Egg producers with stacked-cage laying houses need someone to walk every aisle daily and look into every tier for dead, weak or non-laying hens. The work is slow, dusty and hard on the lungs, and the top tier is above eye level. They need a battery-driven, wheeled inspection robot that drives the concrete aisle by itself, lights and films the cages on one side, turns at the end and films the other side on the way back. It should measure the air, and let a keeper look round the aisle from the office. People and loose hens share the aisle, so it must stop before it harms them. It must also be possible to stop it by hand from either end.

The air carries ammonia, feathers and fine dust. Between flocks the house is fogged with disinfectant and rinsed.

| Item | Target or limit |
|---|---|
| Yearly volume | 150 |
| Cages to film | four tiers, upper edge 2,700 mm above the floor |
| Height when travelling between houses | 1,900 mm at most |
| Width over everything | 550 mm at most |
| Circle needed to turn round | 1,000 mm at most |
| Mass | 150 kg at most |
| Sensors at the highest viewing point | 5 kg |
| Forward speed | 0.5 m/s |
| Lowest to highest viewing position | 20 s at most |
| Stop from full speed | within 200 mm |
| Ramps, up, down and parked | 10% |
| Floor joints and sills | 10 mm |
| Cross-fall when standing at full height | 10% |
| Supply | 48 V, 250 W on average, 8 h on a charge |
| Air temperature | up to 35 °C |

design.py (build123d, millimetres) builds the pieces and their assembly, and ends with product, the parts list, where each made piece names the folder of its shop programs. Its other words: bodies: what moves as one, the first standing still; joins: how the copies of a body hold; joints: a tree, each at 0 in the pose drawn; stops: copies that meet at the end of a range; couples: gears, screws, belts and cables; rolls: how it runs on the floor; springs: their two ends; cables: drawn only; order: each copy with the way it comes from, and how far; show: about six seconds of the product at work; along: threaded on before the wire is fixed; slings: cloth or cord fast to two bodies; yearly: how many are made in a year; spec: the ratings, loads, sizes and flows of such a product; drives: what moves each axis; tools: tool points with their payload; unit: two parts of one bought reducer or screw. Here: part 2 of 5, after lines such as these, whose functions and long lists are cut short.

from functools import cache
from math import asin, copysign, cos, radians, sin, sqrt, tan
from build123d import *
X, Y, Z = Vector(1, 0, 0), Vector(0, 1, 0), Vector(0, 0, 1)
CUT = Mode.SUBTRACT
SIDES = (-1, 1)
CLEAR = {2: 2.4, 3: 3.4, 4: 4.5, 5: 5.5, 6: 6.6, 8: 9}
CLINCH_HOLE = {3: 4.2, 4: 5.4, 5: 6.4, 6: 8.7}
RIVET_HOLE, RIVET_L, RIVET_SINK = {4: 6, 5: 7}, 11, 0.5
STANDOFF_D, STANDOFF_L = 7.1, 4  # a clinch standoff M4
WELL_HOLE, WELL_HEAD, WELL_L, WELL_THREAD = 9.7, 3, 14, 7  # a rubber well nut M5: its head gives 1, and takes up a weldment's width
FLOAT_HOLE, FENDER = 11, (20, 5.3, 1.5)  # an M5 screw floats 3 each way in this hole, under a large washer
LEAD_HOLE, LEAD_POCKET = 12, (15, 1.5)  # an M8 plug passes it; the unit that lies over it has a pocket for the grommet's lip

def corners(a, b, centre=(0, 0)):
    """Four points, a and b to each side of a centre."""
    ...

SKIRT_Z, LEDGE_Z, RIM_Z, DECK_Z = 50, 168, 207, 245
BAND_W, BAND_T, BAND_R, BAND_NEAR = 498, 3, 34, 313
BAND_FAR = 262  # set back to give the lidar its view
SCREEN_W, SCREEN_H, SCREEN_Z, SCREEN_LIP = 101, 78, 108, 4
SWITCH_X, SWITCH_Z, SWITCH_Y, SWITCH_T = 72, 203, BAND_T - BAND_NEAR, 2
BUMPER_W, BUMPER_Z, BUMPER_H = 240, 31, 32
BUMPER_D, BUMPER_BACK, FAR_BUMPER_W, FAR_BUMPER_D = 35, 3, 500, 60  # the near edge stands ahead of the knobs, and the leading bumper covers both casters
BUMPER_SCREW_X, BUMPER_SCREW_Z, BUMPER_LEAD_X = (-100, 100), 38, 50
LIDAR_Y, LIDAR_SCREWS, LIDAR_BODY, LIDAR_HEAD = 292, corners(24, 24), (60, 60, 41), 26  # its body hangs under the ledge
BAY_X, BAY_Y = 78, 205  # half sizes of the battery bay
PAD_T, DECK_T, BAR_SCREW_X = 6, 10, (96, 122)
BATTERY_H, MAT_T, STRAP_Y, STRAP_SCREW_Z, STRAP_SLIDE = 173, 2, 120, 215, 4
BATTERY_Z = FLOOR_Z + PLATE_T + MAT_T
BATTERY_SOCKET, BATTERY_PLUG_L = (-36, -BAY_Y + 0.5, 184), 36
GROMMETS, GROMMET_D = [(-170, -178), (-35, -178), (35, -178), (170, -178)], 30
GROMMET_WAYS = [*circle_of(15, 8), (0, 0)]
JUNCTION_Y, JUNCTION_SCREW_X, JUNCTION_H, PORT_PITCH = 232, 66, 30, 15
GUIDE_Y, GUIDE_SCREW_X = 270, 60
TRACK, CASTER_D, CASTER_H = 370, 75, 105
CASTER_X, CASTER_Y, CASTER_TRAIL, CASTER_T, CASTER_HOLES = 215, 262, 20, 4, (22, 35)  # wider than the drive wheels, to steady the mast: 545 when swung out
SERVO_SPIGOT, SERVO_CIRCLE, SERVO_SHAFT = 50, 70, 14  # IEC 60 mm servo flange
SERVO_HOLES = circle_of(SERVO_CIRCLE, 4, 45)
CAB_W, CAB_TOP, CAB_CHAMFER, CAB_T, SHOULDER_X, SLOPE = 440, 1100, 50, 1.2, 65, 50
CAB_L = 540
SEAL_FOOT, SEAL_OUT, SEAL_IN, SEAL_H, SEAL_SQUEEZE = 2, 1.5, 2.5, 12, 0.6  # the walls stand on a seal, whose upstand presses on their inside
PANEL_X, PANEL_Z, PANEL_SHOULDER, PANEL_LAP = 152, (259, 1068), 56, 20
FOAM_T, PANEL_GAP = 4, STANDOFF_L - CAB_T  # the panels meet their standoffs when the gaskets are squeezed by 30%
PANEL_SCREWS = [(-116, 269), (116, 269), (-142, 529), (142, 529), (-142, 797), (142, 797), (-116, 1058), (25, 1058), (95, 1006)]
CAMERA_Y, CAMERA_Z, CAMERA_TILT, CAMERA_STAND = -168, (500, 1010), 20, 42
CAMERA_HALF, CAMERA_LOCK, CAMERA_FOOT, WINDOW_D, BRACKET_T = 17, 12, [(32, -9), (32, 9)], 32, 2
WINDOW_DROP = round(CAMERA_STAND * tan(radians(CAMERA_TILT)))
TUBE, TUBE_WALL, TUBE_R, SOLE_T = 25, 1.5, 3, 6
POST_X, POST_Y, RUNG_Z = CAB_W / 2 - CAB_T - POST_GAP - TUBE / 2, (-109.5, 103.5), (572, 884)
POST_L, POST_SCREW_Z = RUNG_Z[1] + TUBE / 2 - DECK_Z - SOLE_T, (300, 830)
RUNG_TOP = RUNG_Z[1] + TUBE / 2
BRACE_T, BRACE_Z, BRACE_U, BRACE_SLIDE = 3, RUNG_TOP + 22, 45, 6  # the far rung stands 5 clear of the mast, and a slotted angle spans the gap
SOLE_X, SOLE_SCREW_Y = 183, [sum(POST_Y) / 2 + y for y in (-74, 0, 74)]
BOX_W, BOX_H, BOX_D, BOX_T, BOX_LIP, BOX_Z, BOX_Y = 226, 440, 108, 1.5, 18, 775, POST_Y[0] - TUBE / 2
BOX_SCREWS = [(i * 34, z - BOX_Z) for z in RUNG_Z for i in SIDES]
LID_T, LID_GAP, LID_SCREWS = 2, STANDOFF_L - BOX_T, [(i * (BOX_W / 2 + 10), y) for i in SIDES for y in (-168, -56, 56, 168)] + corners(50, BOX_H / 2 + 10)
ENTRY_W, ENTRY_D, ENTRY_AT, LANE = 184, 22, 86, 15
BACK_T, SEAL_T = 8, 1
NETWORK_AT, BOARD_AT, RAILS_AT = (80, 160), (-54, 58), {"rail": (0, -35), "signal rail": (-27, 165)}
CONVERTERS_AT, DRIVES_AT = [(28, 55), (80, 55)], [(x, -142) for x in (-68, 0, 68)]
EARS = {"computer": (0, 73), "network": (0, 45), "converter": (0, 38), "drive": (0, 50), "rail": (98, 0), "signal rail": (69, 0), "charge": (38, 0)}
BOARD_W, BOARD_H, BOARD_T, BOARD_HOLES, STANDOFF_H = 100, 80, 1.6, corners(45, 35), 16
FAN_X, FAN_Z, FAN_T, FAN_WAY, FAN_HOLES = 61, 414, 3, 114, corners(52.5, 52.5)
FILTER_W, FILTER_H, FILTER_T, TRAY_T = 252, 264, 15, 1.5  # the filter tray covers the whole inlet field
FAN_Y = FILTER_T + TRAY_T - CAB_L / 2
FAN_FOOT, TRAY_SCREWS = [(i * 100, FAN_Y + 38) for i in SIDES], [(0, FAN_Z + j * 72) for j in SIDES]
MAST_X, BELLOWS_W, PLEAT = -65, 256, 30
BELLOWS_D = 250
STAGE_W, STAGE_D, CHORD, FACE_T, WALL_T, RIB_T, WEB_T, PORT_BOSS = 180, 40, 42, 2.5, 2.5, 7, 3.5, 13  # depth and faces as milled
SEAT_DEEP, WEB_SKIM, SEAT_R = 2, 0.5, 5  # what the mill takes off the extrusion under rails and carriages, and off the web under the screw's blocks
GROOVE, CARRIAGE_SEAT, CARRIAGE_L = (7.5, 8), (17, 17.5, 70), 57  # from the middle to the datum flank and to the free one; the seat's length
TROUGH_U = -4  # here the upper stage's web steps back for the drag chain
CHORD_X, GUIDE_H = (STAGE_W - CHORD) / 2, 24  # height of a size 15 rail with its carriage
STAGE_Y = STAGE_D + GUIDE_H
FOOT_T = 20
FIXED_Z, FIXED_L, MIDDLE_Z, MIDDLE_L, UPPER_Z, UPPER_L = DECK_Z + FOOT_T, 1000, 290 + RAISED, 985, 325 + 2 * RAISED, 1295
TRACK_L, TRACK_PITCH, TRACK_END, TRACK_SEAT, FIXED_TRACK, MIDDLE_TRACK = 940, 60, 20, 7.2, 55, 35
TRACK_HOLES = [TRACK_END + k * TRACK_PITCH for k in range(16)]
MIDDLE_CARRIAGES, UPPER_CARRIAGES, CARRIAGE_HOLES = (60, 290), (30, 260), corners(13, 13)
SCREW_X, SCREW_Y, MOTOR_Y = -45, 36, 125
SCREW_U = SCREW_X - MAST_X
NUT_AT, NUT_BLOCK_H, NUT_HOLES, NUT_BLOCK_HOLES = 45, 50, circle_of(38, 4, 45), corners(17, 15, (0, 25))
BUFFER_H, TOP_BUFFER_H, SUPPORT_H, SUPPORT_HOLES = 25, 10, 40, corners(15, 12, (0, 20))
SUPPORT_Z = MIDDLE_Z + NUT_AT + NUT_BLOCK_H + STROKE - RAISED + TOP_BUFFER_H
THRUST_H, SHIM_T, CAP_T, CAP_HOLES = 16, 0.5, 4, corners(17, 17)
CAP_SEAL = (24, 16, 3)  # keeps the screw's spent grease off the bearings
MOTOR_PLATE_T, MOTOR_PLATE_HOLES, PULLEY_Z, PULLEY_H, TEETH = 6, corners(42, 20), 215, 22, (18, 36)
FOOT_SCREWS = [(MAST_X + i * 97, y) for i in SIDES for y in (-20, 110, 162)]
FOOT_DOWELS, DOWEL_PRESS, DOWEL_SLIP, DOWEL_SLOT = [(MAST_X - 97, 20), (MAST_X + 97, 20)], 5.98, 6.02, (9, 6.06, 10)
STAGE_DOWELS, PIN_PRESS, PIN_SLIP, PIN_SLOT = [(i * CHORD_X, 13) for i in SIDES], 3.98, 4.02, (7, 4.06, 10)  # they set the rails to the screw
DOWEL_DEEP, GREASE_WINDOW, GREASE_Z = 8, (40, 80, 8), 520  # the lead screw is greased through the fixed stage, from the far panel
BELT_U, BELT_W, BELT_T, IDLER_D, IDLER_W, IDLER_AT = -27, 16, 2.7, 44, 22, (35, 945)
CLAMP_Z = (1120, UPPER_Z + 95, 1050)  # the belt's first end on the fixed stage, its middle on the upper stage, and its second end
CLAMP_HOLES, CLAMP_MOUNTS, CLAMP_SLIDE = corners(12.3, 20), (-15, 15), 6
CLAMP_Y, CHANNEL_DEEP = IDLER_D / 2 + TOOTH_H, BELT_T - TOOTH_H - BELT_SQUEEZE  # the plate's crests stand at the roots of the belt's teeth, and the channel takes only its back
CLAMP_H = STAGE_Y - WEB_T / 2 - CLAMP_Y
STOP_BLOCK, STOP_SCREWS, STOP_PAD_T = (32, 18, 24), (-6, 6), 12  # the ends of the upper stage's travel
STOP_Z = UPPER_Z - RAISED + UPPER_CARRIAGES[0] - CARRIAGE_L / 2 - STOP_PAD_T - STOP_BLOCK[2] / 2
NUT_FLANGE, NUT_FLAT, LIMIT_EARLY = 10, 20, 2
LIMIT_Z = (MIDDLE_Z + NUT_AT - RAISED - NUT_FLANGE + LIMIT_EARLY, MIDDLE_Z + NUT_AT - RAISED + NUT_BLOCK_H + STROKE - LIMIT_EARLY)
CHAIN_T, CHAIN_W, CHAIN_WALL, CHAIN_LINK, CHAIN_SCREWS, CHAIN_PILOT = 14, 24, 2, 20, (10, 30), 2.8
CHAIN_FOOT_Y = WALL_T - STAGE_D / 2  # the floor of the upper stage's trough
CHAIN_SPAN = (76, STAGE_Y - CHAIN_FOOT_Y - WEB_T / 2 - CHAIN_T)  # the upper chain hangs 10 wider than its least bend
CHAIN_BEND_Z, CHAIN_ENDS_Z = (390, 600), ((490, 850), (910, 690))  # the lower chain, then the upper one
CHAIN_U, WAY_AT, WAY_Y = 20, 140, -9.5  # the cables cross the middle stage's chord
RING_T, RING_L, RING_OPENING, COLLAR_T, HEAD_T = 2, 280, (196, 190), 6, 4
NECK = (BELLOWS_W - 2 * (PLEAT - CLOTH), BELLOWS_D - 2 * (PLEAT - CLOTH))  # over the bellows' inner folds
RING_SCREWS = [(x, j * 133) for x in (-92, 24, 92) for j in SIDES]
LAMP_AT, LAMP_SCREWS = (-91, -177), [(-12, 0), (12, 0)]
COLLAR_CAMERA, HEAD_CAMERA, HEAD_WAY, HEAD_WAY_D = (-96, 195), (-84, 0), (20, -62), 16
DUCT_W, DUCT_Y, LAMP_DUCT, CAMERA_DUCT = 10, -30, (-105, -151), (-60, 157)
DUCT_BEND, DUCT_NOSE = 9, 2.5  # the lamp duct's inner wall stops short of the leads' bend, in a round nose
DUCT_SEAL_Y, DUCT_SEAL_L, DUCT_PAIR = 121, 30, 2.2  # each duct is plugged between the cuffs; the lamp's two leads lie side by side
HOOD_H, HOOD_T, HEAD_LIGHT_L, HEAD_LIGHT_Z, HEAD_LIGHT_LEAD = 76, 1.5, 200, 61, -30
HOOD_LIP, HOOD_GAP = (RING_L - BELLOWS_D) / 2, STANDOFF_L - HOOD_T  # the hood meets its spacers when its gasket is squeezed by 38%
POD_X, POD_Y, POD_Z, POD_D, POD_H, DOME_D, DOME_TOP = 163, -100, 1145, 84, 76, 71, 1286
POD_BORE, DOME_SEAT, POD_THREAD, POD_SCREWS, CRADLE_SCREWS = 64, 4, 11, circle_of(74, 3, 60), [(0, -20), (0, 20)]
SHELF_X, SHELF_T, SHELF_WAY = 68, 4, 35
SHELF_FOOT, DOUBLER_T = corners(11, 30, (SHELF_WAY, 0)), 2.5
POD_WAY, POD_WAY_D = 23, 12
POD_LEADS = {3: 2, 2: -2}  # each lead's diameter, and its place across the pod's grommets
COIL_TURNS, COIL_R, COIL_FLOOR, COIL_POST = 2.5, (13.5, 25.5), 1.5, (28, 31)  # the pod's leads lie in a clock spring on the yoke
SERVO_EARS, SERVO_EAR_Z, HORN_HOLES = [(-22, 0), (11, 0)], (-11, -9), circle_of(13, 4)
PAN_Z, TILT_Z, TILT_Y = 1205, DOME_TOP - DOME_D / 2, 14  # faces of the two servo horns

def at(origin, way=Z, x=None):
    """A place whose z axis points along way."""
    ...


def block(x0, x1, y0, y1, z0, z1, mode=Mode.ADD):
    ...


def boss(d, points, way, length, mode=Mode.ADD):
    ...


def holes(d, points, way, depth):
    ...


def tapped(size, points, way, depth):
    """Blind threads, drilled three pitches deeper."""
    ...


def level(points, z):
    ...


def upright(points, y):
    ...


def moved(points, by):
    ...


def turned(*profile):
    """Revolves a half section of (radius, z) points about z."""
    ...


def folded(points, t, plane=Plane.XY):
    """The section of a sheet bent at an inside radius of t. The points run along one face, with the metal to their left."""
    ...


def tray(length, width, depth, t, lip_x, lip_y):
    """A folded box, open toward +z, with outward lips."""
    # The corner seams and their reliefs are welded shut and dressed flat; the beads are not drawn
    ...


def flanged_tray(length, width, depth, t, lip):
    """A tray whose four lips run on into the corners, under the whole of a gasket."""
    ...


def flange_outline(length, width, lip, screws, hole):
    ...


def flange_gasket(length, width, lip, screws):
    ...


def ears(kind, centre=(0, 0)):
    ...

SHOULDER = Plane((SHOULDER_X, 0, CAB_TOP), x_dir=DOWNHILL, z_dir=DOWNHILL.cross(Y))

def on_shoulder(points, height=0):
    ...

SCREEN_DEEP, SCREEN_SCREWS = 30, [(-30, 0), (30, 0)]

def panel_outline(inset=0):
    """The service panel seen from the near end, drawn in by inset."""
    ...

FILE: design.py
def make_panel_gasket():
    with BuildPart() as gasket:
        with BuildSketch():
            Polygon(*panel_outline(1), align=None)
            Polygon(*panel_outline(PANEL_LAP - 1), align=None, mode=CUT)
            with Locations(PANEL_SCREWS):
                Circle(STANDOFF_D / 2 + 0.2, mode=CUT)
        extrude(amount=FOAM_T / 2, both=True)
    return gasket.part


def make_fan_gasket():
    """Seals the filter tray to the panel round all of its holes. At 60 m3/h the outlet holds the cabinet 13 Pa above the house."""
    with BuildPart() as gasket:
        with BuildSketch():
            RectangleRounded(FILTER_W + 8, FILTER_H + 4, 6)
            Rectangle(FILTER_W - 12, FILTER_H - 12, mode=CUT)
        extrude(amount=FOAM_T / 2, both=True)
    return gasket.part


def make_camera_bracket():
    """The foot lies on x = 0; the camera swings about the round hole and is locked in the slot."""
    with BuildPart() as bracket:
        extrude(folded([(0, CAMERA_HALF + 24), (0, CAMERA_HALF), (CAMERA_STAND + 20, CAMERA_HALF)], BRACKET_T), 19, both=True)
        with BuildSketch(Plane.XZ.offset(-CAMERA_HALF)):
            with Locations((CAMERA_STAND, 0)):
                Circle(CLEAR[4] / 2)
            SlotArc(Edge.make_circle(CAMERA_LOCK, Plane((CAMERA_STAND, 0, 0)), -85, 35), CLEAR[4])
        extrude(amount=-BRACKET_T, mode=CUT)
        holes(CLINCH_HOLE[4], [(0, y, z) for y, z in CAMERA_FOOT], X, BRACKET_T)
    return bracket.part


# ======== Cabinet frame and electronics box
RUNG_L, TIE_L = 2 * POST_X - TUBE, POST_Y[1] - POST_Y[0] - TUBE
BRACE_X = [MAST_X + i * CHORD_X for i in SIDES]
HANGER_X = MAST_X + STAGE_W / 2 + CHAIN_SPAN[0] + CHAIN_T
HANGER_SCREW_X = (HANGER_X + 16, HANGER_X + 36)
POST_NUTS = [(TUBE / 2, 0, z - DECK_Z - SOLE_T - POST_L / 2) for z in POST_SCREW_Z]
HANGER_NUTS, BOX_NUTS = [(x, -TUBE / 2, 0) for x in HANGER_SCREW_X], [(x, -TUBE / 2, 0) for x, _ in BOX_SCREWS[:2]]
BRACE_NUTS = [(MAST_X + i * BRACE_U, 0, TUBE / 2) for i in SIDES]


def square_tube(length, plane):
    with BuildSketch(plane) as section:
        RectangleRounded(TUBE, TUBE, TUBE_R)
        RectangleRounded(TUBE - 2 * TUBE_WALL, TUBE - 2 * TUBE_WALL, TUBE_R - TUBE_WALL, mode=CUT)
    extrude(section.sketch, length / 2, both=True)


def rivet_holes(size, points, way):
    """Countersunk, so that a blind rivet nut lies flush in the tube's wall."""
    with Locations([at(p, -way) for p in points]):
        CounterSinkHole(RIVET_HOLE[size] / 2, RIVET_HOLE[size] / 2 + RIVET_SINK, TUBE_WALL, 90)


def make_post():
    with BuildPart() as post:
        square_tube(POST_L, Plane.XY)
        holes(WELL_HOLE, POST_NUTS, -X, TUBE_WALL)
    return post.part


def make_box_rung():
    with BuildPart() as rung:
        square_tube(RUNG_L, Plane.YZ)
        rivet_holes(5, BOX_NUTS, Y)
    return rung.part


def make_mast_rung():
    with BuildPart() as rung:
        square_tube(RUNG_L, Plane.YZ)
        rivet_holes(5, BRACE_NUTS, -Z)
        rivet_holes(4, HANGER_NUTS, Y)
    return rung.part


def make_mast_brace():
    """Ties the fixed stage to the frame where both have come to stand: it floats 3 each way, along all three axes."""
    face = STAGE_Y + RAW_FACE
    with BuildPart() as brace:
        extrude(folded([(face, BRACE_Z + 14), (face, RUNG_TOP), (POST_Y[1] + 14, RUNG_TOP)], BRACE_T, Plane.YZ), CHORD_X + 14, both=True)
        holes(FLOAT_HOLE, [(i * CHORD_X, face, BRACE_Z) for i in SIDES], Y, BRACE_T)
        with BuildSketch(Plane.XY.offset(RUNG_TOP)):
            with Locations([(i * BRACE_U, POST_Y[1]) for i in SIDES]):
                SlotCenterToCenter(BRACE_SLIDE, CLEAR[5], rotation=90)
        extrude(amount=BRACE_T, mode=CUT)
    return brace.part


def make_tie():
    with BuildPart() as tie:
        square_tube(TIE_L, Plane.XZ)
        holes(4, [(0, 0, 0)], -Z, TUBE)  # vent for welding
    return tie.part


def make_sole():
    middle = sum(POST_Y) / 2
    with BuildPart() as sole:
        with BuildSketch():
            with Locations((POST_X + TUBE / 2, 0)):
                RectangleRounded(41, TIE_L + 2 * TUBE + 12, 3, align=(Align.MAX, Align.CENTER))
        extrude(amount=SOLE_T)
        holes(CLEAR[6], [(SOLE_X, y - middle, 0) for y in SOLE_SCREW_Y], Z, SOLE_T)
        holes(8, [(POST_X, y - middle, 0) for y in POST_Y], Z, SOLE_T)
    return sole.part


def make_chain_hanger():
    face, top = POST_Y[1] - TUBE / 2, RUNG_TOP
    low = CHAIN_ENDS_Z[0][1] - 45
    with BuildPart() as hanger:
        extrude(folded([(HANGER_X + 46, face), (HANGER_X, face), (HANGER_X, -CHAIN_W / 2 - 4)], BRACKET_T, Plane.XY.offset(low)), top - low, dir=Z)
        holes(CLEAR[4], [(x, face, RUNG_Z[1]) for x in HANGER_SCREW_X], -Y, BRACKET_T)
        holes(CHAIN_PILOT, [(HANGER_X, 0, CHAIN_ENDS_Z[0][1] - z) for z in CHAIN_SCREWS], X, BRACKET_T)
    return hanger.part


def make_electronics_box():
    with BuildPart() as box:
        flanged_tray(BOX_W, BOX_H, BOX_D, BOX_T, BOX_LIP)
        holes(CLEAR[5], level(BOX_SCREWS, 0), Z, BOX_T)
        holes(STANDOFF_D, level(LID_SCREWS, BOX_D), -Z, BOX_T)
        with BuildSketch(Plane.XZ):
            with Locations((0, ENTRY_AT)):
                RectangleRounded(ENTRY_W, ENTRY_D, 3)
        extrude(amount=BOX_H, both=True, mode=CUT)
    return box.part


def make_box_lid():
    with BuildPart() as lid:
        extrude(flange_outline(BOX_W, BOX_H, BOX_LIP, LID_SCREWS, CLEAR[4]), LID_T)
    return lid.part


def make_lid_gasket():
    with BuildPart() as gasket:
        flange_gasket(BOX_W, BOX_H, BOX_LIP, LID_SCREWS)
    return gasket.part


UNIT_SCREWS = [*ears("network", NETWORK_AT), *[p for c in CONVERTERS_AT for p in ears("converter", c)], *[p for c in DRIVES_AT for p in ears("drive", c)]]
DIN_SCREWS = [p for kind, centre in RAILS_AT.items() for p in ears(kind, centre)]


def make_mounting_plate():
    """Lies on the back of the box, on heat transfer paste, and leads the units' 20 W into its walls."""
    with BuildPart() as plate:
        with BuildSketch():
            RectangleRounded(BOX_W - 12, BOX_H - 12, 4)
        extrude(amount=-BACK_T)
        holes(CLEAR[5], level(BOX_SCREWS, 0), -Z, BACK_T)
        holes(4, level(UNIT_SCREWS + DIN_SCREWS, 0), -Z, BACK_T)
        holes(CLINCH_HOLE[3], level(moved(BOARD_HOLES, BOARD_AT), 0), -Z, BACK_T)
    return plate.part


def make_controller_board():
    with BuildPart() as board:
        with BuildSketch():
            Rectangle(BOARD_W, BOARD_H)
            with Locations(BOARD_HOLES):
                Circle(1.6, mode=CUT)
        extrude(amount=BOARD_T)
    return board.part


FAN_SCREWS = [p for i in SIDES for p in moved(FAN_HOLES, (i * FAN_X, FAN_Z))]


def make_fan_plate():
    with BuildPart() as plate:
        extrude(folded([(FAN_Y, TRAY_SCREWS[1][1] + 12), (FAN_Y, DECK_Z), (FAN_FOOT[0][1] + 10, DECK_Z)], FAN_T, Plane.YZ), FILTER_W / 2, both=True)
        holes(FAN_WAY, [(i * FAN_X, FAN_Y, FAN_Z) for i in SIDES], Y, FAN_T)
        holes(5.2, upright(FAN_SCREWS, FAN_Y), Y, FAN_T)
        holes(CLINCH_HOLE[4], upright(TRAY_SCREWS, FAN_Y), Y, FAN_T)
        holes(CLEAR[4], level(FAN_FOOT, DECK_Z), Z, FAN_T)
    return plate.part


def make_filter_tray():
    """Holds the inlet mat, which pulls out by hand once the panel is off. The fans stay on their plate."""
    with BuildPart() as holder:
        tray(FILTER_W, FILTER_H, FILTER_T + TRAY_T, TRAY_T, 0, 0)
        holes(FAN_WAY, [(i * FAN_X, 0, 0) for i in SIDES], Z, TRAY_T)
        holes(10.5, level(moved(FAN_SCREWS, (0, -FAN_Z)), 0), Z, TRAY_T)  # round the heads of the fans' screws
        holes(CLEAR[4], level(moved(TRAY_SCREWS, (0, -FAN_Z)), 0), Z, TRAY_T)
    return holder.part


# ======== Mast
RAW_FACE = STAGE_D / 2 + SEAT_DEEP


def chords(near, rib):
    """Two hollow chords from y = near to the far face, each with a rib."""
    cell = (CHORD - rib) / 2 - WALL_T
    with Locations([(i * CHORD_X, near) for i in SIDES]):
        Rectangle(CHORD, RAW_FACE - near, align=(Align.CENTER, Align.MIN))
    with Locations([(i * CHORD_X + j * (rib + cell) / 2, 0) for i in SIDES for j in SIDES]):
        Rectangle(cell, STAGE_D - 2 * FACE_T, mode=CUT)


def ports():
    with Locations([(i * CHORD_X, 0) for i in SIDES]):
        Circle(PORT_BOSS / 2)
        Circle(3.4, mode=CUT)


@cache
def stage_section():
    """The extrusion of the fixed and the middle stage. The rib of each chord takes the rail screws and holds an M8 port."""
    with BuildSketch() as section:
        chords(-RAW_FACE, RIB_T)
        Rectangle(STAGE_W - 2 * CHORD, WEB_T)
        fillet(section.vertices(), 0.5)
        ports()
    return section.sketch


@cache
def upper_section():
    """The upper stage carries no rails, and is lighter."""
    side, back, near = STAGE_W / 2 - CHORD, WEB_T / 2 - WALL_T, -STAGE_D / 2
    with BuildSketch() as section:
        chords(near, WALL_T)
        Polygon((-side, back), (TROUGH_U, back), (TROUGH_U, near), (side, near), (side, CHAIN_FOOT_Y), (TROUGH_U + WALL_T, CHAIN_FOOT_Y), (TROUGH_U + WALL_T, WEB_T / 2), (-side, WEB_T / 2), align=None)
        fillet(section.vertices(), 0.5)
        ports()
    return section.sketch


PORT_THREAD, TRACK_THREAD, BRACE_THREAD, KEY_HOLE, IDLER_PIN_D, WAY_D = 20, 11.5, 13, 8, 10, 15
NUT_BLOCK_W, SUPPORT_W, SEAT_OVER = 50, 44, 6


def rail_grooves(length):
    """Middles, width and length of the rails' seats. Each rail is pressed against the outer flank as it is screwed down."""
    return [(i * (CHORD_X + (GROOVE[0] - GROOVE[1]) / 2), length / 2) for i in SIDES], sum(GROOVE), length + 4 * SEAT_R


def carriage_seats(heights):
    """The left carriages lie against the outer flank; the right ones are free, and are tightened where their rail puts them."""
    datum, free, length = CARRIAGE_SEAT
    return [(x, z) for x in ((free - datum) / 2 - CHORD_X, CHORD_X) for z in heights], datum + free, length


NUT_SEAT = [(SCREW_U, NUT_AT + NUT_BLOCK_H / 2)], NUT_BLOCK_W + 2, NUT_BLOCK_H + 2 * SEAT_OVER
SUPPORT_SEAT_L = FIXED_Z + FIXED_L - SUPPORT_Z + 2 * SEAT_OVER
SUPPORT_PAD = [(SCREW_U, FIXED_L + SEAT_OVER - SUPPORT_SEAT_L / 2)], SUPPORT_W + 2, SUPPORT_SEAT_L


def milled(seats, y, depth):
    """Seats in the face at y, cut toward the middle of the stage."""
    points, width, length = seats
    with BuildSketch(Plane.XZ.offset(-y)) as plan:
        with Locations(points):
            RectangleRounded(width, length, SEAT_R)
    extrude(plan.sketch, depth if y > 0 else -depth, mode=CUT)


def track_screws(start):
    return [(i * CHORD_X, start + z) for i in SIDES for z in TRACK_HOLES]


def carriage_screws(heights):
    return [p for i in SIDES for z in heights for p in moved(CARRIAGE_HOLES, (i * CHORD_X, z))]


def carriage_holes(heights):
    """Seats and screw holes in the far face, and holes for the key in the near one."""
    milled(carriage_seats(heights), RAW_FACE, SEAT_DEEP)
    holes(CLEAR[4], upright(carriage_screws(heights), STAGE_D / 2), -Y, FACE_T)
    holes(KEY_HOLE, upright(carriage_screws(heights), FACE_T - STAGE_D / 2), -Y, FACE_T + SEAT_DEEP)


def web_holes(d, points):
    holes(d, upright(points, -WEB_T / 2), Y, WEB_T)


SUPPORT_SCREWS = moved(SUPPORT_HOLES, (SCREW_U, SUPPORT_Z - FIXED_Z))
ANCHOR_SCREWS, TENSION_SCREWS = ([(BELT_U, CLAMP_Z[n] + z - FIXED_Z) for z in CLAMP_MOUNTS] for n in (0, 2))
BLOCK_SCREWS = [(i * CHORD_X, STOP_Z + z - MIDDLE_Z) for i in SIDES for z in STOP_SCREWS]
IDLER_WINDOW = (38, 56, 5)
IDLER_WINDOW_X = CHORD - STAGE_W / 2 + IDLER_WINDOW[0] / 2


def make_fixed_stage():
    with BuildPart() as stage:
        extrude(stage_section(), FIXED_L)
        milled(rail_grooves(FIXED_L), -RAW_FACE, SEAT_DEEP)
        milled(SUPPORT_PAD, -WEB_T / 2, WEB_SKIM)
        tapped(4, upright(track_screws(FIXED_TRACK), -STAGE_D / 2), Y, TRACK_THREAD)
        tapped(5, [(i * CHORD_X, RAW_FACE, BRACE_Z - FIXED_Z) for i in SIDES], -Y, BRACE_THREAD)
        web_holes(CLEAR[6], SUPPORT_SCREWS + ANCHOR_SCREWS)
        with BuildSketch(Plane.XZ):
            with Locations(TENSION_SCREWS):
                SlotCenterToCenter(CLAMP_SLIDE, CLEAR[6], rotation=90)  # the stage belt is tensioned here
            with Locations((SCREW_U, GREASE_Z - FIXED_Z)):
                RectangleRounded(*GREASE_WINDOW)
        extrude(amount=WEB_T, both=True, mode=CUT)
        web_holes(8, [(SCREW_U, z - FIXED_Z) for z in LIMIT_Z])
        holes(8, [(i * CHORD_X, 0, 0) for i in SIDES], Z, PORT_THREAD)
        holes(PIN_PRESS, level(STAGE_DOWELS, 0), Z, DOWEL_DEEP + 2)
    return stage.part


def make_middle_stage():
    with BuildPart() as stage:
        extrude(stage_section(), MIDDLE_L)
        milled(rail_grooves(MIDDLE_L), -RAW_FACE, SEAT_DEEP)
        milled(NUT_SEAT, WEB_T / 2, WEB_SKIM)
        tapped(4, upright(track_screws(MIDDLE_TRACK) + BLOCK_SCREWS, -STAGE_D / 2), Y, TRACK_THREAD)
        carriage_holes(MIDDLE_CARRIAGES)
        web_holes(CLEAR[6], moved(NUT_BLOCK_HOLES, (SCREW_U, NUT_AT)))
        web_holes(CHAIN_PILOT, [(CHAIN_U, CHAIN_ENDS_Z[1][0] - z - MIDDLE_Z) for z in CHAIN_SCREWS])
        with BuildSketch(Plane.XZ):
            with Locations([(IDLER_WINDOW_X, z) for z in IDLER_AT]):
                RectangleRounded(*IDLER_WINDOW)
        extrude(amount=WEB_T, both=True, mode=CUT)
        holes(IDLER_PIN_D, [(-STAGE_W / 2, 0, z) for z in IDLER_AT], X, CHORD + 1)
        holes(WAY_D, [(STAGE_W / 2, WAY_Y, WAY_AT)], -X, CHORD + 1)
        holes(CHAIN_PILOT, [(STAGE_W / 2, 0, CHAIN_ENDS_Z[0][0] - z - MIDDLE_Z) for z in CHAIN_SCREWS], -X, WALL_T)
        holes(8, [(i * CHORD_X, 0, MIDDLE_L) for i in SIDES], -Z, PORT_THREAD)
    return stage.part


def make_upper_stage():
    with BuildPart() as stage:
        extrude(upper_section(), UPPER_L)
        carriage_holes(UPPER_CARRIAGES)
        web_holes(CLEAR[6], [(BELT_U, CLAMP_Z[1] + z - UPPER_Z) for z in CLAMP_MOUNTS])
        holes(CLEAR[4], [(CHAIN_U, CHAIN_FOOT_Y, CHAIN_ENDS_Z[1][1] - z - UPPER_Z) for z in CHAIN_SCREWS], -Y, WALL_T)
        holes(8, [(i * CHORD_X, 0, UPPER_L) for i in SIDES], -Z, PORT_THREAD)
    return stage.part


def make_stop_block():
    """Stands under each rail of the middle stage, so that no carriage can run off."""
    width, depth, height = STOP_BLOCK
    with BuildPart() as stop:
        block(-width / 2, width / 2, -depth, 0, -height / 2, height / 2)
        holes(CLEAR[4], [(0, 0, z) for z in STOP_SCREWS], -Y, depth)
    return stop.part


def make_stop_pad():
    """Forks round the rail's end, and meets the carriage."""
    width, depth, _ = STOP_BLOCK
    with BuildPart() as pad:
        block(-width / 2, width / 2, -depth, -1, 0, STOP_PAD_T)
        block(-GROOVE[1], GROOVE[1], -11, 0, 0, STOP_PAD_T, CUT)
    return pad.part


FOOT_PINS = moved(STAGE_DOWELS, (MAST_X, STAGE_Y))
FOOT_AT, FOOT_PLAN, MOTOR_WINDOW, MOTOR_SLIDE = (MAST_X, 71), (218, 206, 8), (66, 70, 7), 5
THRUST_SEAT, THRUST_DEEP, THRUST_SHOULDER, STAGE_SCREW_SINK, CAP_THREAD, BUFFER_THREAD = 28, THRUST_H + SHIM_T, 23, (15, 9), 9.5, 12


def make_mast_foot():
    with BuildPart() as foot:
        with BuildSketch():
            with Locations(FOOT_AT):
                RectangleRounded(*FOOT_PLAN)
            with Locations((SCREW_X, MOTOR_Y)):
                RectangleRounded(*MOTOR_WINDOW, mode=CUT)
            with Locations(moved(MOTOR_PLATE_HOLES, (SCREW_X, MOTOR_Y))):
                SlotCenterToCenter(MOTOR_SLIDE, CLEAR[6], rotation=90, mode=CUT)  # the belt is tensioned here
        extrude(amount=FOOT_T)
        with Locations((SCREW_X, SCREW_Y, FOOT_T)):
            CounterBoreHole(THRUST_SHOULDER / 2, THRUST_SEAT / 2, THRUST_DEEP)  # a pair of 7001 bearings, shimmed up to the cap
        with Locations([at((x, STAGE_Y, 0), -Z) for x in BRACE_X]):
            CounterBoreHole(CLEAR[8] / 2, STAGE_SCREW_SINK[0] / 2, STAGE_SCREW_SINK[1])
        holes(CLEAR[6], level(FOOT_SCREWS, 0), Z, FOOT_T)
        holes(DOWEL_SLIP, level(FOOT_DOWELS[:1], 0), Z, FOOT_T)
        with BuildSketch(), Locations(FOOT_DOWELS[1]):
            SlotOverall(*DOWEL_SLOT[:2])  # the second dowel only keeps the foot from turning
        extrude(amount=DOWEL_SLOT[2], mode=CUT)
        holes(PIN_SLIP, level(FOOT_PINS[1:], 0), Z, FOOT_T)
        with BuildSketch(Plane.XY.offset(FOOT_T)), Locations(FOOT_PINS[0]):
            SlotOverall(*PIN_SLOT[:2])
        extrude(amount=-PIN_SLOT[2], mode=CUT)
        tapped(4, level(moved(CAP_HOLES, (SCREW_X, SCREW_Y)), FOOT_T), -Z, CAP_THREAD)
        tapped(6, [(x, 0, FOOT_T) for x in BRACE_X], -Z, BUFFER_THREAD)
    return foot.part


def make_bearing_cap():
    with BuildPart() as cap:
        with BuildSketch():
            RectangleRounded(46, 46, 6)
            Circle(CAP_SEAL[0] / 2, mode=CUT)
            with Locations(CAP_HOLES):
                Circle(CLEAR[4] / 2, mode=CUT)
        extrude(amount=CAP_T)
    return cap.part


def make_motor_plate():
    with BuildPart() as plate:
        with BuildSketch():
            RectangleRounded(102, MOTOR_WINDOW[1] + MOTOR_SLIDE + 2, 6)  # it shuts the foot's window wherever the belt puts it
        extrude(amount=-MOTOR_PLATE_T)
        holes(SERVO_SPIGOT + 0.4, [(0, 0, 0)], -Z, MOTOR_PLATE_T)
        holes(5, level(SERVO_HOLES, 0), -Z, MOTOR_PLATE_T)
        holes(6, level(MOTOR_PLATE_HOLES, 0), -Z, MOTOR_PLATE_T)
    return plate.part


def spacer(outside, bore, length):
    turned((bore / 2, 0), (outside / 2, 0), (outside / 2, length), (bore / 2, length))


PULLEY_SPACER = (17, 12.1, FIXED_Z - THRUST_H - PULLEY_Z - PULLEY_H)
IDLER_SPACER = (14, 10.1, STAGE_W / 2 - CHORD + BELT_U + IDLER_W / 2 - 16)


def make_pulley_spacer():
    with BuildPart() as ring:
        spacer(*PULLEY_SPACER)
    return ring.part


def make_idler_spacer():
    with BuildPart() as ring:
        spacer(*IDLER_SPACER)
    return ring.part


NUT_BLOCK_Y, NUT_BORE, BLOCK_THREAD = (WEB_T / 2 - WEB_SKIM - SCREW_Y, NUT_FLAT), 28.1, 11
SUPPORT_Y, SUPPORT_SEAT, SUPPORT_SHOULDER = (-18, STAGE_Y - WEB_T / 2 + WEB_SKIM - SCREW_Y), (26, 9), 21
CLAMP_PLAN, CLAMP_SLOT, CLAMP_SINK = (36, 60), BELT_W + 0.6, (8, 5)


def make_nut_block():
    with BuildPart() as carrier:
        block(-NUT_BLOCK_W / 2, NUT_BLOCK_W / 2, *NUT_BLOCK_Y, 0, NUT_BLOCK_H)
        holes(NUT_BORE, [(0, 0, 0)], Z, NUT_BLOCK_H)
        tapped(5, level(NUT_HOLES, 0), Z, BLOCK_THREAD)
        tapped(6, upright(NUT_BLOCK_HOLES, NUT_BLOCK_Y[0]), Y, BLOCK_THREAD)
    return carrier.part


def make_screw_support():
    with BuildPart() as support:
        block(-SUPPORT_W / 2, SUPPORT_W / 2, *SUPPORT_Y, 0, SUPPORT_H)
        with Locations((0, 0, SUPPORT_H)):
            CounterBoreHole(SUPPORT_SHOULDER / 2, SUPPORT_SEAT[0] / 2, SUPPORT_SEAT[1])  # the 6000 bearing floats in it
        tapped(6, upright(SUPPORT_HOLES, SUPPORT_Y[1]), -Y, BLOCK_THREAD)
    return support.part


def make_belt_clamp():
    with BuildPart() as clamp:
        with BuildSketch():
            Rectangle(*CLAMP_PLAN)
        extrude(amount=CLAMP_H)
        Box(CLAMP_SLOT, CLAMP_PLAN[1], 2 * CHANNEL_DEEP, mode=CUT)
        with Locations(level(CLAMP_HOLES, CLAMP_H)):
            CounterBoreHole(CLEAR[4] / 2, CLAMP_SINK[0] / 2, CLAMP_SINK[1])
        tapped(6, [(0, y, CLAMP_H) for y in CLAMP_MOUNTS], -Z, BLOCK_THREAD)
    return clamp.part


IDLER_OUTSIDE = [(IDLER_D / 2 + 3, -IDLER_W), (IDLER_D / 2 + 3, 2 - IDLER_W), (IDLER_D / 2, 2 - IDLER_W), (IDLER_D / 2, -2), (IDLER_D / 2 + 3, -2), (IDLER_D / 2 + 3, 0)]
IDLER_SEAT = 25.99  # M7, as the outer rings turn
IDLER_INSIDE = [(IDLER_SEAT / 2 + 0.5, 0), (IDLER_SEAT / 2, -0.5), (IDLER_SEAT / 2, -16), (11, -16), (11, -IDLER_W)]


def make_idler():
    """Runs on two 6000 bearings."""
    with BuildPart() as idler:
        turned(*IDLER_OUTSIDE, *IDLER_INSIDE)
    return idler.part


IDLER_CLIP = STAGE_W / 2 + BELT_U + IDLER_W / 2 + 0.2
IDLER_PIN = [(0, -2), (7, -2), (7, 0), (4.99, 0), (4.99, IDLER_CLIP), (4, IDLER_CLIP), (4, IDLER_CLIP + 1.05), (4.99, IDLER_CLIP + 1.05), (4.99, IDLER_CLIP + 3), (4.49, IDLER_CLIP + 3.5), (0, IDLER_CLIP + 3.5)]


def make_idler_pin():
    with BuildPart() as pin:
        turned(*IDLER_PIN)
    return pin.part


def ring_outline():
    with BuildSketch() as plan:
        RectangleRounded(BELLOWS_W, RING_L, 4)
        with Locations(RING_SCREWS):
            Circle(CLEAR[4] / 2, mode=CUT)
    return plan.sketch


def make_bellows_frame():
    """Lies round the bellows' neck, and clamps its cuff."""
    with BuildPart() as frame:
        with BuildSketch():
            add(ring_outline())
            Rectangle(NECK[0] + 1, NECK[1] + 1, mode=CUT)
        extrude(amount=RING_T)
    return frame.part


def camera_foot(centre):
    """The two screws of a camera bracket that stands on a level plate."""
    return [(centre[0] - z, centre[1] + y) for y, z in CAMERA_FOOT]

def make_collar():
    """Parts the two bellows. The near tongue carries the lamp, the far one the third tier's camera."""
    with BuildPart() as collar:
        with BuildSketch() as plan:
            for (u, y), width, beyond in ((LAMP_AT, 58, 24), ((COLLAR_CAMERA[0] + 12, COLLAR_CAMERA[1]), 76, 46)):
                with Locations((u, y / 2)):
                    RectangleRounded(width, abs(y) + 2 * beyond, 10)
            add(ring_outline())
            with Locations((0, 8 - STAGE_Y)):
                RectangleRounded(STAGE_W + 8, STAGE_D + 24, 4, mode=CUT)
            with Locations((CHORD_X + 6, -RAW_FACE)):
                RectangleRounded(CHORD + 8, 2 * STOP_BLOCK[1], 3)  # the upper stage's top stop hangs under this tongue
            with Locations((0, STAGE_Y - 4)):
                RectangleRounded(STAGE_W, 56, 8, mode=CUT)  # the bellows share their air through it
            turn = (LAMP_DUCT[0], DUCT_Y)
            for a, b in (((-CHORD_X, DUCT_Y), turn), (turn, LAMP_DUCT), ((CAMERA_DUCT[0], STAGE_Y), CAMERA_DUCT)):
                SlotCenterPoint((Vector(a) + Vector(b)) / 2, b, DUCT_W, mode=CUT)  # cable ducts between the two frames
            with Locations(turn):
                Rectangle(2 * DUCT_W, DUCT_BEND, align=(Align.MIN, Align.MAX), mode=CUT)
            fillet(plan.vertices().sort_by_distance((LAMP_DUCT[0] + DUCT_W, DUCT_Y - DUCT_BEND))[:2], DUCT_NOSE)
        extrude(amount=COLLAR_T)
        holes(CLEAR[8], [(i * CHORD_X, 0, 0) for i in SIDES], Z, COLLAR_T)
        holes(CLEAR[4], level(RING_SCREWS + camera_foot(COLLAR_CAMERA) + moved(LAMP_SCREWS, LAMP_AT), 0), Z, COLLAR_T)
    return collar.part


def make_head_plate():
    with BuildPart() as plate:
        extrude(flange_outline(BELLOWS_W, BELLOWS_D, HOOD_LIP, RING_SCREWS, CLEAR[4]), HEAD_T)
        holes(CLEAR[8], [(i * CHORD_X, -STAGE_Y, 0) for i in SIDES], Z, HEAD_T)
        holes(CLEAR[4], level(camera_foot(HEAD_CAMERA), 0), Z, HEAD_T)
        holes(HEAD_WAY_D, [(*HEAD_WAY, 0)], Z, HEAD_T)
    return plate.part


def make_head_hood():
    """Drawn open side up, as it is folded."""
    with BuildPart() as hood:
        flanged_tray(BELLOWS_W, BELLOWS_D, HOOD_H - HOOD_GAP, HOOD_T, HOOD_LIP)
        holes(STANDOFF_D, level(RING_SCREWS, HOOD_H - HOOD_GAP), -Z, HOOD_T)
        holes(WINDOW_D, [(-BELLOWS_W / 2, 0, HOOD_H - CAMERA_STAND + WINDOW_DROP)], X, HOOD_T)
        holes(CLEAR[4], [(-BELLOWS_W / 2, j * (HEAD_LIGHT_L / 2 - 30), HOOD_H - HEAD_LIGHT_Z) for j in SIDES], X, HOOD_T)
        holes(LEAD_HOLE, [(-BELLOWS_W / 2, -HEAD_LIGHT_LEAD, HOOD_H - HEAD_LIGHT_Z)], X, HOOD_T)
    return hood.part


def make_hood_gasket():
    with BuildPart() as gasket:
        flange_gasket(BELLOWS_W, BELLOWS_D, HOOD_LIP, RING_SCREWS)
    return gasket.part


# ======== Pod
def make_pod_shelf():
    toe = SHOULDER.from_local_coords((SHELF_FOOT[-1][0] + 8, 0, 0))
    heel = CAB_TOP - (SHELF_X - SHOULDER_X) * tan(radians(SLOPE))
    with BuildPart() as shelf:
        extrude(folded([(POD_X, POD_Z), (SHELF_X, POD_Z), (SHELF_X, heel), (toe.X, toe.Z)], SHELF_T, Plane.XZ), POD_D / 2, both=True)
        boss(POD_D, [(POD_X, 0, POD_Z)], -Z, SHELF_T)
        holes(CLEAR[4], level(moved(POD_SCREWS + CRADLE_SCREWS, (POD_X, 0)), POD_Z), -Z, SHELF_T)
        holes(POD_WAY_D, [(POD_X + POD_WAY, 0, POD_Z)], -Z, SHELF_T)
        holes(4, on_shoulder(SHELF_FOOT), SHOULDER.z_dir, SHELF_T)
        holes(POD_WAY_D, on_shoulder([(SHELF_WAY, 0)]), SHOULDER.z_dir, SHELF_T)
    return shelf.part


POD_OUTSIDE = [(POD_D / 2 - 1, 0), (POD_D / 2, 1), (POD_D / 2, POD_H - 2), (POD_D / 2 - 2, POD_H)]
POD_INSIDE = [(DOME_D / 2 + 0.15, POD_H), (DOME_D / 2 + 0.15, POD_H - DOME_SEAT), (POD_BORE / 2, POD_H - DOME_SEAT), (POD_BORE / 2, 0)]


def make_pod_body():
    with BuildPart() as body:
        turned(*POD_OUTSIDE, *POD_INSIDE)
        tapped(4, level(POD_SCREWS, 0), Z, POD_THREAD)
    return body.part


def servo_pocket(place):
    """The window and the two pilot holes that take a pod servo by its ears."""
    with BuildSketch(Plane(place).offset(SERVO_EAR_Z[0])) as cut:
        with Locations((-5.5, 0)):
            Rectangle(23.6, 12.6)
        with Locations(SERVO_EARS):
            Circle(0.85)
    extrude(cut.sketch, -22, mode=CUT)


def make_pan_cradle():
    top = PAN_Z - POD_Z + SERVO_EAR_Z[0]
    with BuildPart() as cradle:
        block(-26, 15, -9, 9, 0, top)
        with BuildSketch():
            SlotOverall(52, 12, rotation=90)
        extrude(amount=14)
        block(-3, 3, 24, COIL_POST[1], 0, top)
        block(-3, 3, *COIL_POST, top, PAN_Z - POD_Z + 10)  # the outer end of the clock spring is tied to this post
        servo_pocket(Pos(0, 0, PAN_Z - POD_Z))
        block(-17.3, 6.3, -9, 9, 14, top - 8, CUT)
        holes(3.3, level(CRADLE_SCREWS, 0), Z, 14)
    return cradle.part


TILT_SERVO = at((0, TILT_Y, TILT_Z - PAN_Z), Y, Z)


def make_pan_yoke():
    face, axis = TILT_Y + SERVO_EAR_Z[0], TILT_Z - PAN_Z
    with BuildPart() as yoke:
        boss(2 * COIL_POST[0] - 2, [(0, 0, 0)], Z, COIL_FLOOR)
        boss(20, [(0, 0, 0)], Z, 3)
        block(-9, 9, face - 5, face, 3, axis + 15)
        fillet(yoke.edges().group_by(Axis.Z)[-1].filter_by(Axis.Y), 8)
        servo_pocket(TILT_SERVO)
        holes(CLEAR[2], level(HORN_HOLES[1::2], 0), Z, 3)
    return yoke.part


def make_tilt_arm():
    with BuildPart() as arm:
        with BuildSketch(Plane.XZ.offset(-TILT_Y)):
            Circle(9.5)
            Rectangle(19, 17, align=(Align.MIN, Align.CENTER))
        extrude(amount=-2.5)
        block(16.5, 19, -8.5, TILT_Y, -8.5, 8.5)
        holes(CLEAR[2], upright(HORN_HOLES[1::2], TILT_Y), Y, 2.5)
        holes(4, [(16.5, 0, 0)], X, 2.5)
    return arm.part


# ======== Bought parts, drawn to their catalogue sizes
HEADS = {"ISO4762": {2: (3.8, 2), 3: (5.5, 3), 4: (7, 4), 5: (8.5, 5), 6: (10, 6), 8: (13, 8)}, "ISO7380": {3: (5.7, 1.65), 4: (7.6, 2.2), 5: (9.5, 2.75), 6: (10.5, 3.3), 8: (14, 4.4)},
         "ISO10642": {6: (13.44, 3.72)}, "TAPPING": {2.2: (4.2, 1.83), 3.5: (6.6, 2.9), 4.2: (8, 3.5), 4.8: (9.1, 4)}}
LOCK_NUT = "bearing lock nut M12x1 with locking screw"
NUTS = {"ISO10511 M4": (4, 7, 5), "ISO7040 M8": (8, 13, 9.2), "ISO4035 M8": (8, 13, 4), LOCK_NUT: (12, 19, 8), "panel nut M22x1": (22, 27, 4), "panel nut M16x1": (16, 19, 3), "panel nut M18x1": (18, 24, 4)}


def screw_size(name):
    return [float(v) for v in name.split()[1].lstrip("M").split("x")]


@cache
def make_screw(name):
    kind, (d, length) = name.split()[0], screw_size(name)
    across, high = HEADS[kind][d]
    r, tip = across / 2, (0.1 * d, 0.8 * d) if kind == "TAPPING" else (0.38 * d, 0.12 * d)
    head = {"ISO4762": [(d / 2, 0), (r, 0), (r, 0.9 * high), (0.9 * r, high)], "ISO7380": [(d / 2, 0), (r, 0), (r, 0.15 * high), (0.8 * r, 0.62 * high), (0.42 * r, high)],
            "ISO10642": [(d / 2, -high), (r, 0)], "TAPPING": [(d / 2, 0), (r, 0), (r, 0.58 * high), (0.68 * r, high)]}[kind]
    with BuildPart() as screw:
        turned((0, -length), (tip[0], -length), (d / 2, tip[1] - length), *head, (0, head[-1][1]))
        with BuildSketch(Plane.XY.offset(head[-1][1])):
            RegularPolygon((0.4 if kind == "ISO4762" else 0.3) * d, 6, major_radius=False)
        extrude(amount=-0.55 * high, mode=CUT)
    return screw.part


@cache
def make_nut(name):
    d, flats, high = NUTS[name]
    with BuildPart() as nut:
        with BuildSketch():
            RegularPolygon(flats / 2, 6, major_radius=False)
            Circle(d / 2, mode=CUT)
        extrude(amount=high)
    return nut.part


@cache
def make_ring(outside, bore, length):
    """Washers, spacers, buffers, seals and the rings of bearings."""
    with BuildPart() as ring:
        spacer(outside, bore, length)
    return ring.part


def make_races(bore, outside, width, split):
    return make_ring(split, bore, width), make_ring(outside, split + 0.1, width)


@cache
def make_clinch_nut(size):
    across, high = {4: (7.9, 2), 5: (8.7, 2), 6: (11, 4)}[size]
    with BuildPart() as nut:
        turned((size / 2, -0.9), (CLINCH_HOLE[size] / 2, -0.9), (CLINCH_HOLE[size] / 2, 0), (across / 2, 0), (across / 2, high), (size / 2, high))
    return nut.part


def make_rivet_nut(size):
    r = RIVET_HOLE[size] / 2
    with BuildPart() as nut:
        turned((size / 2, 0), (r + RIVET_SINK, 0), (r, -RIVET_SINK), (r, -RIVET_L), (size / 2, -RIVET_L))
    return nut.part


def make_well_nut():
    """A cover slides onto its tapered head. The screw draws the brass insert up, and the rubber swells behind the wall."""
    r, insert = WELL_HOLE / 2, WELL_THREAD - WELL_L
    with BuildPart() as nut:
        turned((2.7, WELL_HEAD), (7.5, WELL_HEAD), (9.5, 0.5), (9.5, 0), (r, 0), (r, -WELL_L), (2.5, -WELL_L), (2.5, insert), (2.7, insert))
    return nut.part


def make_dowel(d):
    length = 2 * DOWEL_DEEP
    return make_round((0, 0), (0.4 * d, 0), (d / 2, 0.1 * d), (d / 2, length - 0.1 * d), (0.4 * d, length), (0, length))


def make_grommet(hole, wall, bore, lip):
    """Its origin lies on the wall's upper face."""
    r = hole / 2
    with BuildPart() as grommet:
        turned((bore / 2, lip), (r + lip, lip), (r + lip, 0), (r, 0), (r, -wall), (r + lip, -wall), (r + lip / 2, -wall - lip), (bore / 2, -wall - lip))
    return grommet.part


def make_deck_grommet(leads):
    """Split, so that it closes round its leads once their plugs are through."""
    with BuildPart() as grommet:
        add(make_grommet(GROMMET_D, DECK_T, leads[8], 2))
        for way, d in leads.items():
            holes(d, [(*GROMMET_WAYS[way], 2)], -Z, DECK_T + 4)
    return grommet.part


def make_pod_grommet():
    """Slit, with a bore that closes round each lead."""
    with BuildPart() as grommet:
        add(make_grommet(POD_WAY_D, SHELF_T, 0, 1))
        for d, y in POD_LEADS.items():
            holes(d, [(0, y, 1)], -Z, SHELF_T + 2)
    return grommet.part


def make_duct_seal(d, ways):
    """Bedded in silicone, and drawn 0.2 into the duct's flanks and 0.3 into each cuff."""
    with BuildPart() as seal:
        Box(DUCT_W + 0.4, DUCT_SEAL_L, COLLAR_T + 0.6)
        holes(d, [(x, -DUCT_SEAL_L / 2, 0) for x in ways], Y, DUCT_SEAL_L)
    return seal.part


def make_cabinet_seal():
    """An L section: its foot lies under the walls' edge, and its upstand dams the water that stands on the deck."""
    def octagon(out, z):
        with BuildSketch(Plane.XY.offset(z)) as plan:
            chamfer(Rectangle(CAB_W + 2 * out, CAB_L + 2 * out).vertices(), CAB_CHAMFER + out * (2 - sqrt(2)))
        return plan.sketch

    inside, pressed = -CAB_T - SEAL_IN, SEAL_SQUEEZE - CAB_T
    with BuildPart() as seal:
        extrude(octagon(SEAL_OUT, 0), SEAL_FOOT)
        extrude(octagon(pressed, 0), SEAL_H - 3)
        loft([octagon(pressed, SEAL_H - 3), octagon(inside + 1, SEAL_H)])  # leads the walls on
        extrude(octagon(inside, 0), SEAL_H, mode=CUT)
    return seal.part


def make_clip(bore, outside, thick, mouth):
    """An E-clip or a retaining ring, open toward +x."""
    with BuildPart() as clip:
        spacer(outside, bore, thick)
        block(0, outside, -mouth / 2, mouth / 2, 0, thick, CUT)
    return clip.part


def make_round(*profile):
    with BuildPart() as part:
        turned(*profile)
    return part.part


def make_slab(length, width, height, radius=0):
    with BuildPart() as slab:
        with BuildSketch():
            RectangleRounded(length, width, radius) if radius else Rectangle(length, width)
        extrude(amount=height)
    return slab.part


def servo_square(side, plane, length, corner=6):
    with BuildSketch(plane) as section:
        chamfer(Rectangle(side, side).vertices(), corner)
    extrude(section.sketch, length)


GEARBOX, GEARMOTOR_L, GEARMOTOR_PLUG = 62, 196, 178


def make_gearmotor():
    """Right-angle output, planetary stages, motor and brake, encoder."""
    along = Plane((0, 0, -GEARBOX / 2), x_dir=Y, z_dir=-X)
    with BuildPart() as unit:
        servo_square(GEARBOX, Plane.XY, -GEARBOX, 3)
        boss(SERVO_SPIGOT - 0.04, [(0, 0, 0)], Z, 3)
        boss(58, [(-GEARBOX / 2, 0, -GEARBOX / 2)], -X, 40)
        servo_square(60, along.offset(70), 95)
        servo_square(56, along.offset(165), GEARMOTOR_L - 165, 9)
        boss(14, [(-GEARMOTOR_PLUG, 0, -4)], Z, 10)
        holes(17.06, [(0, 0, 3)], -Z, 33)
        holes(5, level(SERVO_HOLES, 0), -Z, 14)
    return unit.part


def make_gearmotor_shaft():
    with BuildPart() as shaft:
        turned((0, -29.9), (8.5, -29.9), (8.5, 3.5), (6.99, 3.5), (6.99, 31.5), (6.5, 32), (0, 32))
        block(4, 9, -2.49, 2.49, 8, 30)
    return shaft.part


def make_caster_plate():
    with BuildPart() as plate:
        with BuildSketch(Plane.XY.offset(CASTER_H)):
            RectangleRounded(2 * CASTER_HOLES[0] + 24, 2 * CASTER_HOLES[1] + 18, 9)
        extrude(amount=-CASTER_T)
        turned((0, 80), (12, 80), (12, 82.9), (8, 82.9), (8, 90.1), (27, 90.1), (27, CASTER_H), (0, CASTER_H))
        holes(CLEAR[8], level(corners(*CASTER_HOLES), CASTER_H), -Z, CASTER_T)
    return plate.part


def make_caster_fork():
    axle = (-CASTER_TRAIL, CASTER_D / 2)
    with BuildPart() as fork:
        with BuildSketch(Plane.YZ):
            Polygon((-34, 90), (-34, axle[1] - 4), (-27, axle[1] - 13), (-11, axle[1] - 13), (30, 78), (30, 90), align=None)
        extrude(amount=34, both=True)
        block(-26, 26, -40, 40, 0, 83, CUT)
        holes(16.1, [(0, 0, 83)], Z, 8)
        boss(12, [(-34, *axle)], X, 68)
        with BuildSketch(Plane.YZ.offset(34), Plane.YZ.offset(-37.5)):
            with Locations(axle):
                RegularPolygon(9.5, 6)
        extrude(amount=3.5)
    return fork.part


def make_caster_wheel():
    r = CASTER_D / 2
    with BuildPart() as wheel:
        with BuildSketch(Plane.XZ):
            with BuildLine():
                Polyline((r - 7, 24), (18, 24), (12, 25.9), (6.05, 25.9), (6.05, -25.9), (12, -25.9), (18, -24), (r - 7, -24))
                ThreePointArc((r - 7, -24), (r, 0), (r - 7, 24))
            make_face()
        revolve(axis=Axis.Z)
    return wheel.part


BATTERY_THREAD = [Vector(BATTERY_SOCKET) - Z * BATTERY_Z], Y, 10


def make_battery():
    with BuildPart() as battery:
        with BuildSketch():
            RectangleRounded(2 * BAY_X - 2, 2 * BAY_Y - 1, 6)
        extrude(amount=BATTERY_H)
        block(-50, 50, -BAY_Y, 22 - BAY_Y, 100, 130, CUT)  # grip
        holes(22, *BATTERY_THREAD)  # its only terminals lie in this sealed socket
    return battery.part


def make_eared(width, height, depth, ear, fins=0):
    """A cased unit with two screw ears, 2 thick."""
    with BuildPart() as unit:
        block(-width / 2, width / 2, -height / 2, height / 2, 0, depth)
        with BuildSketch():
            SlotCenterPoint((0, 0), ear, 11)
        extrude(amount=2)
        holes(CLEAR[4], [(i * ear[0], i * ear[1], 0) for i in SIDES], Z, 2)
        if fins:
            with Locations((0, 0, depth)), GridLocations(width / (fins + 1), 0, fins, 1):
                Box(width / (fins + 1) / 2, height * 0.6, 12, mode=CUT)
    return unit.part


def make_junction_box():
    with BuildPart() as box:
        add(make_eared(120, 30, JUNCTION_H - 6, (JUNCTION_SCREW_X, 0)))
        boss(8, [(k * PORT_PITCH, 0, JUNCTION_H - 6) for k in range(-3, 4)], Z, 6)
    return box.part


def make_din_rail(kind):
    with BuildPart() as rail:  # EN 60715, 35 x 7.5
        with BuildSketch(Plane.YZ):
            half = [(13.5, 0), (13.5, 6.5), (17.5, 6.5), (17.5, 7.5), (12.5, 7.5), (12.5, 1)]
            Polygon(*half, *[(-y, z) for y, z in half[::-1]], align=None)
        extrude(amount=EARS[kind][0] + 7, both=True)
        holes(CLEAR[4], level(ears(kind), 0), Z, 1)
    return rail.part


# Each unit's rail, its middle and its width.
DIN_UNITS = {"Fuse holder": ("rail", -82, 18), "Contactor": ("rail", -50, 45), "Speed monitor": ("rail", -3, 45), "Power relay": ("rail", 34, 23),
             "Return block": ("rail", 66, 36), "Control fuse": ("rail", 88, 6), "Safety relay": ("signal rail", -73, 36), "Terminal block": ("signal rail", -10, 86)}
DIN_HALF, DIN_DEEP = 40, 48


def make_din_unit(name):
    with BuildPart() as unit:
        with BuildSketch(Plane.YZ):
            half = [(17.55, 7.5), (17.55, 6.45), (16.95, 6.45), (18, 4.5), (19, 4.5), (19, 7.5), (DIN_HALF, 7.5), (DIN_HALF, DIN_DEEP), (22, DIN_DEEP), (22, 62)]
            Polygon(*half, *[(-y, z) for y, z in half[::-1]], align=None)
        extrude(amount=DIN_UNITS[name][2] / 2, both=True)
    return unit.part


def make_cable_entry():
    with BuildPart() as entry:
        with BuildSketch():
            RectangleRounded(ENTRY_W + 8, ENTRY_D + 6, 5)
        extrude(amount=4)
        with BuildSketch():
            RectangleRounded(ENTRY_W, ENTRY_D, 3)
        extrude(amount=-BOX_T)
        with BuildSketch(Plane.XY.offset(-BOX_T)):
            RectangleRounded(ENTRY_W + 1.2, ENTRY_D + 1.2, 3.6)
        extrude(amount=-1.5)
        with GridLocations(LANE, 10, 12, 2):
            Cylinder(4.4, 10, mode=CUT)
    return entry.part


def make_fan():
    with BuildPart() as fan:
        with BuildSketch():
            RectangleRounded(120, 120, 6)
            Circle(57, mode=CUT)
            with Locations(FAN_HOLES):
                Circle(1.9, mode=CUT)
        extrude(amount=25)
        boss(44, [(0, 0, 2)], Z, 23)
        with Locations((0, 0, 23.5)):
            Box(116, 5, 3)
            Box(5, 116, 3)
        with Locations((0, 0, 11)), PolarLocations(37, 7):
            Box(36, 24, 1.2, rotation=(35, 0, 0))
    return fan.part


def make_led_strip():
    with BuildPart() as strip:
        with BuildSketch():
            with Locations((0, (BAND_FAR - BAND_NEAR) / 2)):
                RectangleRounded(BAND_W - 12, BAND_NEAR + BAND_FAR - 14, BAND_R - 6)
                RectangleRounded(BAND_W - 22, BAND_NEAR + BAND_FAR - 24, BAND_R - 11, mode=CUT)
        extrude(amount=-6)
    return strip.part


def make_screen():
    with BuildPart() as screen:
        with BuildSketch():
            RectangleRounded(SCREEN_W, SCREEN_H, 3)
        extrude(amount=3)
        with BuildSketch():
            RectangleRounded(SCREEN_W - 2 * SCREEN_LIP, SCREEN_H - 2 * SCREEN_LIP, 1)
        extrude(amount=-SCREEN_DEEP)
        block(-42, 42, -23.5, 27.5, 2, 3, CUT)
        holes(4, level(SCREEN_SCREWS, -SCREEN_DEEP), Z, 8)
    return screen.part


def make_isolator():
    with BuildPart() as switch:
        block(-22, 22, -22, 22, -SWITCH_T, -SWITCH_T - 38)
        boss(22, [(0, 0, -SWITCH_T)], Z, 12)
        boss(5.04, [(0, 0, 10)], Z, 8)  # the knob's spindle
    return switch.part


def make_isolator_knob():
    with BuildPart() as knob:
        turned((11.2, 4), (16.5, 4), (16.5, 11), (14, 14), (0, 14), (0, 10), (11.2, 10))
        with BuildSketch(Plane.XY.offset(14)):
            SlotOverall(28, 7)
        extrude(amount=9)
        holes(5, [(0, 0, 10)], Z, 9)
    return knob.part


LUG_REACH = 12


def make_charge_socket():
    with BuildPart() as socket:
        with BuildSketch():
            RectangleRounded(68, 28, 4)
        extrude(amount=7)
        block(-34, 34, 8, 8.8, 5.5, 7, CUT)  # hinge of the flap
        boss(22, [(0, 0, 0)], -Z, 22)
    return socket.part


def make_cable_lug():
    """Angled, with its eye on the origin."""
    with BuildPart() as lug:
        with BuildSketch():
            Circle(7.5)
            Rectangle(6, 14, align=(Align.CENTER, Align.MIN))
            Circle(4.2, mode=CUT)
        extrude(amount=1)
        boss(6, [(0, LUG_REACH, 0)], Z, 12)
    return lug.part


def lead_pocket(x, y=0):
    holes(LEAD_POCKET[0], [(x, y, 0)], Z, LEAD_POCKET[1])


def make_bumper(width, depth):
    screw = BUMPER_SCREW_Z - BUMPER_Z
    with BuildPart() as bumper:
        block(-width / 2, width / 2, -BUMPER_H / 2, BUMPER_H / 2, 0, depth)
        fillet(bumper.edges().group_by(Axis.Z)[-1], 8)
        with Locations([(x, screw, depth) for x in BUMPER_SCREW_X]):
            CounterBoreHole(CLEAR[5] / 2, 5, depth - BUMPER_BACK)
        for i in SIDES:
            lead_pocket(i * BUMPER_LEAD_X, screw)
    return bumper.part


def make_guide_sensor():
    with BuildPart() as sensor:
        add(make_eared(108, 24, 9, (GUIDE_SCREW_X, 0)))
        lead_pocket(0)
    return sensor.part


def make_lidar():
    """Its origin lies on the face of the body that is screwed under the ledge."""
    r = LIDAR_HEAD
    with BuildPart() as lidar:
        with BuildSketch():
            RectangleRounded(*LIDAR_BODY[:2], 6)
        extrude(amount=-LIDAR_BODY[2])
        turned((0, 0), (r, 0), (r, 12), (r - 1, 13), (r - 3, 36), (r - 1, 37), (r - 1, 43), (r - 3, 45), (0, 45))
        holes(4, level(LIDAR_SCREWS, 0), -Z, 8)
    return lidar.part


def make_light_bar(length, screws, lead):
    with BuildPart() as bar:
        block(-length / 2, length / 2, -12, 12, 0, 18)
        fillet(bar.edges().group_by(Axis.Z)[-1], 8)
        holes(4, [(x, 0, 0) for x in screws], Z, 9)
        lead_pocket(lead)
    return bar.part


def make_lamp():
    with BuildPart() as lamp:
        boss(40, [(0, 0, 0)], Z, 16)
        with Locations((0, 0, 36)):
            Sphere(30)
        holes(4, level(LAMP_SCREWS, 0), Z, 7)
    return lamp.part


def make_camera():
    """Looks along -x; its screws go into the +y side and its plug faces -y."""
    with BuildPart() as camera:
        with BuildSketch(Plane.YZ):
            RectangleRounded(2 * CAMERA_HALF, 2 * CAMERA_HALF, 4)
        extrude(amount=18, both=True)
        boss(26, [(-18, 0, 0)], -X, 14)
        holes(18, [(-32, 0, 0)], X, 1.5)
        boss(10, [(6, -CAMERA_HALF, 0)], -Y, 4)
        holes(4, [(x, CAMERA_HALF, 0) for x in (0, CAMERA_LOCK)], -Y, 8)
    return camera.part
